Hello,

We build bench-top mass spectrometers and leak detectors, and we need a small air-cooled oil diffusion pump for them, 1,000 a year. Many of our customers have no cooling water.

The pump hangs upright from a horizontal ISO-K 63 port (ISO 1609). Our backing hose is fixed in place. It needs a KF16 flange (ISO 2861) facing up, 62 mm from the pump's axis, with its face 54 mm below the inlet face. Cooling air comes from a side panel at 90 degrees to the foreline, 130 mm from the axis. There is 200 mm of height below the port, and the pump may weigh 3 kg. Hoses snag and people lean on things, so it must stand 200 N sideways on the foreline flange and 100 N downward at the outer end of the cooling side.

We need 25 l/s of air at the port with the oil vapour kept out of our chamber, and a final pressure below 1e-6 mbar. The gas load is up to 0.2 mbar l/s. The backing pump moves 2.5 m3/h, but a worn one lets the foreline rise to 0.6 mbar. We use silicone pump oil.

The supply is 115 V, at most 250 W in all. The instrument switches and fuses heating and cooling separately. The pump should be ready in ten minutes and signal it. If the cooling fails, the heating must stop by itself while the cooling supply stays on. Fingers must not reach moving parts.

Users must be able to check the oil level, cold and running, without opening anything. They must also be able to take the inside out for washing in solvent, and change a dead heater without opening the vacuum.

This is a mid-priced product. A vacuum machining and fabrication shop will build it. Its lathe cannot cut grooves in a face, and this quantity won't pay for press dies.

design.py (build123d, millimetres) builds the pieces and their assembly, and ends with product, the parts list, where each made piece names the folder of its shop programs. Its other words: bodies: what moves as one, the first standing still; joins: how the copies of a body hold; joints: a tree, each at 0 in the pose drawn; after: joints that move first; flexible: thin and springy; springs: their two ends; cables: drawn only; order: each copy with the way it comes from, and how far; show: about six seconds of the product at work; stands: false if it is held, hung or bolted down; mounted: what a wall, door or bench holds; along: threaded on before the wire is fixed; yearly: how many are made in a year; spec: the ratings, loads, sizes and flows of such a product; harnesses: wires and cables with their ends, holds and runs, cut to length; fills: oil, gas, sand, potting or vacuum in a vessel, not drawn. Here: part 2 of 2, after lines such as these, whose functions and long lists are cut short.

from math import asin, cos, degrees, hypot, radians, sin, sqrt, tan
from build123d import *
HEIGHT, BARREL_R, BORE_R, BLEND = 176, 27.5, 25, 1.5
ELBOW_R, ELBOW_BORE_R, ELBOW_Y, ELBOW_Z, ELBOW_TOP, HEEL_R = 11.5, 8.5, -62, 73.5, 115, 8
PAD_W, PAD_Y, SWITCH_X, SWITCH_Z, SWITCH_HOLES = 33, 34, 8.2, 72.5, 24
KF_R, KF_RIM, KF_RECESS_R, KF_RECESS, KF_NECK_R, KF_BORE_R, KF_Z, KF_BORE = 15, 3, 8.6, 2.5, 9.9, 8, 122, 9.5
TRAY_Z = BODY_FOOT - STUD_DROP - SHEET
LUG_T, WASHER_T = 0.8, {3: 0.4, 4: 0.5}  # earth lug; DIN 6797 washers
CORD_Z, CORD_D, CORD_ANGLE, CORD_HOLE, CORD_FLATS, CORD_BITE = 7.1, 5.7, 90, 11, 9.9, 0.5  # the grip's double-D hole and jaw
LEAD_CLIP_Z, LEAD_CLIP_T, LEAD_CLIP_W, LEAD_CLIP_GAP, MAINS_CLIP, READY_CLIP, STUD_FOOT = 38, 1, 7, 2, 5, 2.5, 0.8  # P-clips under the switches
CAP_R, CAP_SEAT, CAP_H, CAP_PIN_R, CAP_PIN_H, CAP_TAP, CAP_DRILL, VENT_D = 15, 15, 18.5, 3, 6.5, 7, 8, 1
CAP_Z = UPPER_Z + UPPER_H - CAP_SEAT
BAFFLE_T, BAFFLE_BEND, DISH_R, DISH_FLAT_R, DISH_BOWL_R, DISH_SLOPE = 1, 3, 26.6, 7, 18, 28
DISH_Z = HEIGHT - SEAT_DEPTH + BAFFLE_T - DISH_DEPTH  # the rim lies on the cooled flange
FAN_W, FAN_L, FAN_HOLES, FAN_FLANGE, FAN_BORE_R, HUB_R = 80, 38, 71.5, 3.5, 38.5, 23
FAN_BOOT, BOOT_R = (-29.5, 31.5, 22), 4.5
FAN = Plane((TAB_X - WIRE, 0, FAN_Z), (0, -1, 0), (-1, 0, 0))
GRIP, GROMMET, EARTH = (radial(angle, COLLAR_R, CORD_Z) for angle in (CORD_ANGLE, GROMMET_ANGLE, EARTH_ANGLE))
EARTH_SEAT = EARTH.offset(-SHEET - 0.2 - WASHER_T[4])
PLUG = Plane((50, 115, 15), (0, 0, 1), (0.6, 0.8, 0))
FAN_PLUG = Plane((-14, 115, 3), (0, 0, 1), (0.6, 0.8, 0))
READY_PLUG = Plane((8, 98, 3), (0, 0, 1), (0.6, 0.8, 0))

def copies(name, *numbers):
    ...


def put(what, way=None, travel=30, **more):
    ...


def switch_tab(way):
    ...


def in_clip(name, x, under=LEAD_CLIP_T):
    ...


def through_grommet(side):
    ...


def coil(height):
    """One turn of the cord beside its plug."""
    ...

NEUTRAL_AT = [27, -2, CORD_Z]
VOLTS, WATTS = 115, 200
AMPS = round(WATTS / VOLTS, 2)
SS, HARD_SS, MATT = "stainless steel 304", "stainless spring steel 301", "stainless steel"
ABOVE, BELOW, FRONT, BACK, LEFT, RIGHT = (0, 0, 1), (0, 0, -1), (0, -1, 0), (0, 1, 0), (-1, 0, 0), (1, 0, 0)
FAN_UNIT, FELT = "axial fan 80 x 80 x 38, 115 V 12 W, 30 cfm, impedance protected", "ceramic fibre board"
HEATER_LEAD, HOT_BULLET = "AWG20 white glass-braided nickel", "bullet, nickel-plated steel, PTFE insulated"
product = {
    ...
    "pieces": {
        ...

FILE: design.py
        **{name: {"bought": f"wire finger guard for an 80 mm fan, {kind}", "material": "mild steel S235", "finish": "chrome", "grams": 16}
           for name, kind in (("Outer guard", "raised"), ("Inner guard", "flat"))},
        "Tie rod": {"bought": "ROD M3x75", "material": SS, "finish": MATT},
        "Jam nut": {"bought": "ISO4032 M3", "material": SS, "finish": MATT},
        "Rod washer": {"bought": "DIN137 M3", "material": HARD_SS, "finish": MATT},
        **{name: {"bought": "all-metal lock nut DIN 980 M3", "material": SS, "finish": MATT, "grams": 0.5,
                  "threads": [{"male": False, "d": 3, "pitch": 0.5, "from": [0, 0, 0], "to": [0, 0, 3.7]}]} for name in ("Rod nut", "Clip nut")},
        "Clip stud": {"bought": "weld stud ISO 13918 PT M3 x 8", "material": SS, "finish": MATT, "grams": 0.5,
                      "threads": [{"male": True, "d": 3, "pitch": 0.5, "from": [0, 0, 0], "to": [0, 0, 8 - STUD_FOOT]}]},
        **{name: {"bought": f"flat P-clip {width} x {LEAD_CLIP_GAP} with silicone liner", "material": SS, "finish": MATT, "grams": 1}
           for name, width in (("Mains clip", MAINS_CLIP), ("Ready clip", READY_CLIP))},
        "Rivet": {"bought": "RIVET 3x2", "material": "aluminium 5052-H32", "finish": "aluminium"},
        "Retaining ring": {"bought": "bevelled retaining ring for a 54 bore", "material": HARD_SS, "finish": MATT, "grams": 3, "flexible": True},
        "Circlip": {"bought": "circlip DIN 472 16 x 1", "material": HARD_SS, "finish": MATT, "grams": 0.6, "flexible": True},
        "O-ring": {"bought": "ORING 22x2", "material": "rubber FFKM", "finish": "black rubber"},
        **{name: {"bought": "ISO7380 M3x6", "material": SS, "finish": MATT} for name in ("Window screw", "Retainer screw", "Base screw")},
        "Switch screw": {"bought": "ISO7380 M3x5", "material": SS, "finish": MATT},
        "Earth screw": {"bought": "ISO7380 M4x8", "material": SS, "finish": MATT},
        **{name: {"bought": f"toothed lock washer DIN 6797 A{bore}", "material": SS, "finish": MATT, "grams": grams}
           for name, bore, grams in (("Lock washer", 4.3, 0.1), ("Earth washer", 4.3, 0.1), ("Retainer washer", 3.2, 0.05), ("Base washer", 3.2, 0.05))},
        "Cross screw": {"bought": "ISO4762 M4x65", "material": SS, "finish": MATT},
        "Cross nut": {"bought": "ISO10511 M4", "finish": "zinc steel"},
        **{name: {"bought": "hexagon nut M4 with captive toothed washer", "material": "cold-heading steel C10C", "finish": "zinc steel", "grams": 0.9,
                  "threads": [{"male": False, "d": 4, "pitch": 0.7, "from": [0, 0, WASHER_T[4]], "to": [0, 0, 3.2 + WASHER_T[4]]}]}
           for name in ("Fan nut", "Earth nut")},
        "Fan screw": {"bought": "slotted round head screw M4 x 50", "material": SS, "finish": MATT, "grams": 5,
                      "threads": [{"male": True, "d": 4, "pitch": 0.7, "from": [0, 0, 0], "to": [0, 0, -50]}]},
        "Fan frame": {"bought": FAN_UNIT, "material": "aluminium A380", "finish": "black paint", "grams": 240},
        "Fan impeller": {"bought": FAN_UNIT, "material": "PBT-GF30 V0", "finish": "black plastic", "grams": 90},
        "Heater": {"bought": "cartridge heater 12.7 x 31.8, 115 V 200 W, with glass-braided nickel leads", "material": SS, "finish": MATT, "grams": 20},
        "Thermal switch": {"bought": "bimetal thermal cut-out switch, opens at 182 C, 250 V 10 A", "material": SS, "finish": MATT, "grams": 6},
        "Ready switch": {"bought": "bimetal thermostat switch, closes at 100 C, 24 V 1 A", "material": SS, "finish": MATT, "grams": 6},
        "Cord grip": {"bought": "snap-in strain relief bushing for a 5.7 cord", "material": "PPS-GF40", "finish": "black plastic", "grams": 1},
        "Grommet": {"bought": "grommet 6 x 8", "material": "silicone", "finish": "black rubber", "grams": 0.3},
        "Mains plug": {"bought": "circular plug, 3 pins, 250 V 10 A, with cable clamp", "material": "PA6-GF30 V0", "finish": "black plastic", "grams": 25},
        **{name: {"bought": f"crimp plug, {pins} pins, 250 V 5 A", "material": "PA6 V0", "finish": "black plastic", "grams": 1}
           for name, pins in (("Fan plug", 3), ("Ready plug", 2))},
    },
    "bodies": {"pump": [], "impeller": ["Fan impeller-1"]},
    "joints": [{"name": "fan", "type": "hinge", "on": "pump", "moves": "impeller", "at": FAN.offset(FAN_L / 2).origin, "axis": LEFT}],
    "joins": [
        # TIG: the flange inside the bore, the boiler right through from below; sleeve, shield and cover in tacks
        *[[f"{name}-1", "Body-1", "weld"] for name in ("Inlet flange", "Boiler", "Heat shield")],
        ["Boiler sleeve-1", "Boiler-1", "weld"], ["Window cover-1", "Heat shield-1", "weld"], ["Clip stud-1", "Heat shield-1", "weld"],
        *[[plate, "Foreline rod-1", "weld"] for plate in copies("Foreline plate", 1, 2, 3)],
        ["Ejector-1", "Lower chimney-1", "press"], ["Rivet-1", "Baffle dish-1", "stake"], ["Rivet-1", "Baffle cone-1", "stake"],
        ["Retaining ring-1", "Inlet flange-1", "snap"], ["Circlip-1", "Body-1", "snap"],
        ["Cord grip-1", "Heat shield-1", "snap"], ["Grommet-1", "Heat shield-1", "snap"],
        ["Lower chimney-1", "Boiler-1", "rests"], ["Foreline rod-1", "Body-1", "rests"], ["Fan strap-1", "Body-1", "clamp"],
    ],
    "springs": [{"copy": "Spring-1", "from": ["pump", [0, 0, CAP_Z + CAP_H]], "to": ["pump", [0, 0, DISH_Z - 2 * BAFFLE_T]]}],
    "order": [
        {"group": "boiler", "steps": [put("Boiler-1"), put("Boiler sleeve-1", ABOVE, 40)]},
        put("Body-1"), put("@boiler", BELOW, 60), put("Inlet flange-1", ABOVE),
        *[put(f"{name}-1", BELOW, 60) for name in ("Insulation", "Floor felt", "Felt tray", "Heater", "Heater retainer")],
        put(copies("Retainer washer", 1, 2), BELOW), put(copies("Retainer screw", 1, 2), BELOW),
        {"group": "shield", "steps": [put("Heat shield-1"), put("Clip stud-1", BACK)]},
        put("@shield", BELOW, 70),
        *[put(name, LEFT) for name in ("O-ring-1", "Window-1", "Window gasket-1", "Window clamp-1", copies("Window screw", 1, 2, 3, 4), "Window cover-1")],
        put(["Thermal switch-1", "Ready switch-1"], BACK), put(copies("Switch screw", 1, 2, 3, 4), BACK),
        put("Cord grip-1", BACK), put("Grommet-1", GROMMET.z_dir),
        put(["Mains plug-1", "Fan plug-1", "Ready plug-1"], ABOVE),  # each comes on its harness
        put("Earth washer-1", -EARTH.z_dir, 10), put("Earth screw-1", -EARTH.z_dir, 10), put("Earth nut-1", EARTH.z_dir),
        *[put(f"{name}-1", BACK) for name in ("Mains clip", "Ready clip", "Clip nut")],
        put("Base plate-1", BELOW), put(copies("Base washer", 1, 2), BELOW), put(copies("Base screw", 1, 2), BELOW),
        {"group": "cap", "steps": [put("Jet cap-1"), put("Tie rod-1", BELOW), put("Jam nut-1", BELOW, 70)]},
        {"group": "jet", "steps": [
            put("Lower chimney-1"), put("Ejector-1", FRONT), put("Upper chimney-1", ABOVE), put("@cap", ABOVE, 70),
            *[put(f"{name}-1", BELOW, 90) for name in ("Jet spider", "Rod washer", "Rod nut")]]},
        put("@jet", ABOVE, 170), put("Spring-1", ABOVE),
        {"group": "baffle", "steps": [put("Baffle dish-1"), put("Baffle cone-1", BELOW), put("Rivet-1", ABOVE)]},
        put("@baffle", ABOVE), put("Retaining ring-1", ABOVE),
        {"group": "foreline baffle", "steps": [put("Foreline rod-1"), *[put(p, ABOVE) for p in copies("Foreline plate", 1, 2, 3)]]},
        put("@foreline baffle", ABOVE, 70), put("Circlip-1", ABOVE),
        put("Fan strap-1", RIGHT, 120),  # its arms spring apart to pass the top fin
        put("Lock washer-1", FRONT), put("Cross screw-1", FRONT, 80),
        {"group": "fan", "steps": [
            put(["Fan frame-1", "Fan impeller-1"]), put("Outer guard-1", LEFT), put("Inner guard-1", RIGHT),
            put(copies("Fan screw", 3, 4), LEFT, 60), put(copies("Fan nut", 1, 2), RIGHT)]},
        put("@fan", LEFT), put(copies("Fan screw", 1, 2), LEFT, 60),
        put("Cross nut-1", BACK),  # one turn past contact, once the fan holds the tabs apart
    ],
    "harnesses": [
        # The host machine switches and fuses both supplies.
        # The heater's own leads end in locking push-on contacts, so that it is changed alone. The earth core has the most slack.
        # Mains contacts on the pump are nickel-plated steel; their insulators and the sleeves of these leads are PTFE, for 250 C.
        {"name": "Cord", "after": "Clip nut-1",
         "ends": {"plug": {"on": "Mains plug-1", "by": "mould", "at": PLUG.origin, "out": -PLUG.z_dir},
                  "strip": {"by": "strip", "at": GRIP.offset(-12).origin, "along": FRONT}, "switch": switch_tab(1),
                  "neutral": {"by": HOT_BULLET, "at": NEUTRAL_AT, "out": BACK, "mates": "Heater leads.neutral"},
                  "earth": {"on": "Earth screw-1", "by": "ring M4", "at": EARTH_SEAT.origin, "out": EARTH.z_dir.rotate(Axis.Z, 135), "row": -EARTH.z_dir}},
         "holds": {"grip": {"by": "Cord grip-1", "at": GRIP.origin, "along": FRONT},
                   **{f"coil {n}": {"tie": "Mains plug-1", "at": PLUG.from_local_coords((14.5, y, 21)), "along": -PLUG.z_dir}
                      for n, y in ((1, 3), (2, -3))},
                   "clip": in_clip("Mains clip-1", SWITCH_X - 1.2)},
         "runs": [["plug", 180, *coil(0), "coil 1", 195, *coil(12), "coil 2", 135, [8, 72, 11], "grip", 12, "strip"],
                  {"via": ["strip", 86, [7, 17, 6], *through_grommet(-1), [18, 47, 20], "clip", 60, [SWITCH_X - 1, 68, 64], "switch"], "cover": "sleeve"},
                  ["strip", 42, [8, 15, 8], [22, 19, 9], "neutral"],
                  ["strip", 125, [-7, 8, 6], [0, -24, 5], [-8, -32, 6], [-19, -22, 6], [-21, 2, 6], "earth"]],
         "cables": [{"kind": "3x0.75 PTFE cable, silicone jacket", "d": CORD_D, "from": "plug", "to": "strip",
                     "cores": [["L", "1", "1", "black", AMPS], ["N", "2", "2", "white", AMPS], ["PE", "3", "3", "green-yellow", 0]]}],
         "wires": [["L", "strip.1", "switch.1", "0.75 mm2 black PTFE", AMPS], ["N", "strip.2", "neutral.1", "0.75 mm2 white PTFE", AMPS],
                   ["PE", "strip.3", "earth.1", "0.75 mm2 green-yellow PTFE"]]},
        {"name": "Heater leads", "after": "Clip nut-1",
         "ends": {"heater": {"on": "Heater-1", "by": "lead", "at": [0, 0, TRAY_Z], "out": BELOW, "row": BACK, "pitch": 4}, "switch": switch_tab(-1),
                  "neutral": {"by": HOT_BULLET, "at": NEUTRAL_AT, "out": FRONT, "mates": "Cord.neutral"}},
         "holds": {"clip": in_clip("Mains clip-1", SWITCH_X + 1.2)},
         "runs": [{"via": ["heater", 96, [8, 10, 5], *through_grommet(1), [22, 45, 20], "clip", 50, [SWITCH_X + 1, 63, 60], "switch"], "cover": "sleeve"},
                  ["heater", 50, [7, -16, 5], [20, -24, 6], "neutral"]],
         "wires": [["L switched", "switch.1", "heater.2", HEATER_LEAD, AMPS], ["N", "neutral.1", "heater.1", HEATER_LEAD, AMPS]]},
        {"name": "Ready signal", "after": "Clip nut-1",
         "ends": {"switch": {"on": "Ready switch-1", "by": "solder", "at": [-SWITCH_X, PAD_Y + 10, SWITCH_Z], "out": BACK, "row": ABOVE, "pitch": 7},
                  "plug": {"on": "Ready plug-1", "by": "lead", "at": READY_PLUG.origin, "out": -READY_PLUG.z_dir}},
         "holds": {"clip": in_clip("Ready clip-1", -SWITCH_X, 2 * LEAD_CLIP_T)},
         "runs": [["switch", 42, [-SWITCH_X, 52, 62], "clip", 82, "plug"]],
         "wires": [["READY", "switch.1", "plug.1", "AWG22 red PTFE", 0.1], ["COM", "switch.2", "plug.2", "AWG22 black PTFE", 0.1]]},
        {"name": "Fan lead",  # fed apart from the heater, so that the fan runs on after a trip or shutdown
         "ends": {"fan": {"on": "Fan frame-1", "by": "lead", "at": FAN.from_local_coords(FAN_BOOT) + Vector(0, BOOT_R, 0), "out": BACK},
                  "plug": {"on": "Fan plug-1", "by": "lead", "at": FAN_PLUG.origin, "out": -FAN_PLUG.z_dir}},
         "holds": {"tie": {"tie": "Fan screw-4", "at": FAN.from_local_coords((-FAN_W / 2, -FAN_HOLES / 2, 20)), "along": RIGHT}},
         "runs": [{"via": ["fan", 92, [-98, 48, 120], [-103, 44, 90], "tie", 155, [-62, 50, 66], [-36, 88, 14], "plug"], "cover": "sleeve"}],
         "wires": [["FAN L", "plug.1", "fan.1", "AWG22 black", 0.15], ["FAN N", "plug.2", "fan.2", "AWG22 white", 0.15],
                   ["PE", "plug.3", "fan.3", "AWG22 green-yellow"]]},
    ],
    "show": [{"move": {"fan": 2160}, "seconds": 6, "steady": True}],
    "fills": [{"in": "Boiler-1", "of": "silicone oil", "litres": 0.03}],
    "stands": False, "mounted": ["Inlet flange-1"],
    "spec": {
        "mates": [["Inlet flange-1", "ISO-K63 flange", [0, 0, HEIGHT], ABOVE], ["Body-1", "KF16 flange", [0, ELBOW_Y, KF_Z], ABOVE]],
        "vacuum": ["Body-1", "Inlet flange-1", "Boiler-1", "Window-1"], "mbar": 7e-8,
        "wetted": [f"{name}-1" for name in ("Body", "Boiler", "Lower chimney", "Upper chimney", "Jet cap", "Ejector", "Jet spider", "Tie rod", "Jam nut",
                                            "Rod washer", "Rod nut", "Spring", "Baffle dish", "Baffle cone", "Rivet", "Boiler sleeve", "Foreline rod",
                                            "Circlip", "Window", "O-ring")] + copies("Foreline plate", 1, 2, 3), "meets": ["silicone oil"],
        "volts": VOLTS, "watts": WATTS, "rpm": 3000, "grams": 2600, "hot": {"Heater-1": 350},  # the heater's watts, the fan's rpm
        "loads": [{"on": "Fan frame-1", "newtons": 100, "way": BELOW}, {"on": "Body-1", "newtons": 200, "way": RIGHT, "at": [0, ELBOW_Y, KF_Z]}],
        "flows": [{"of": "vacuum", "bar": -1, "in": [0, 0, HEIGHT - 1], "out": [0, ELBOW_Y, KF_Z - 1]}],
    },
}
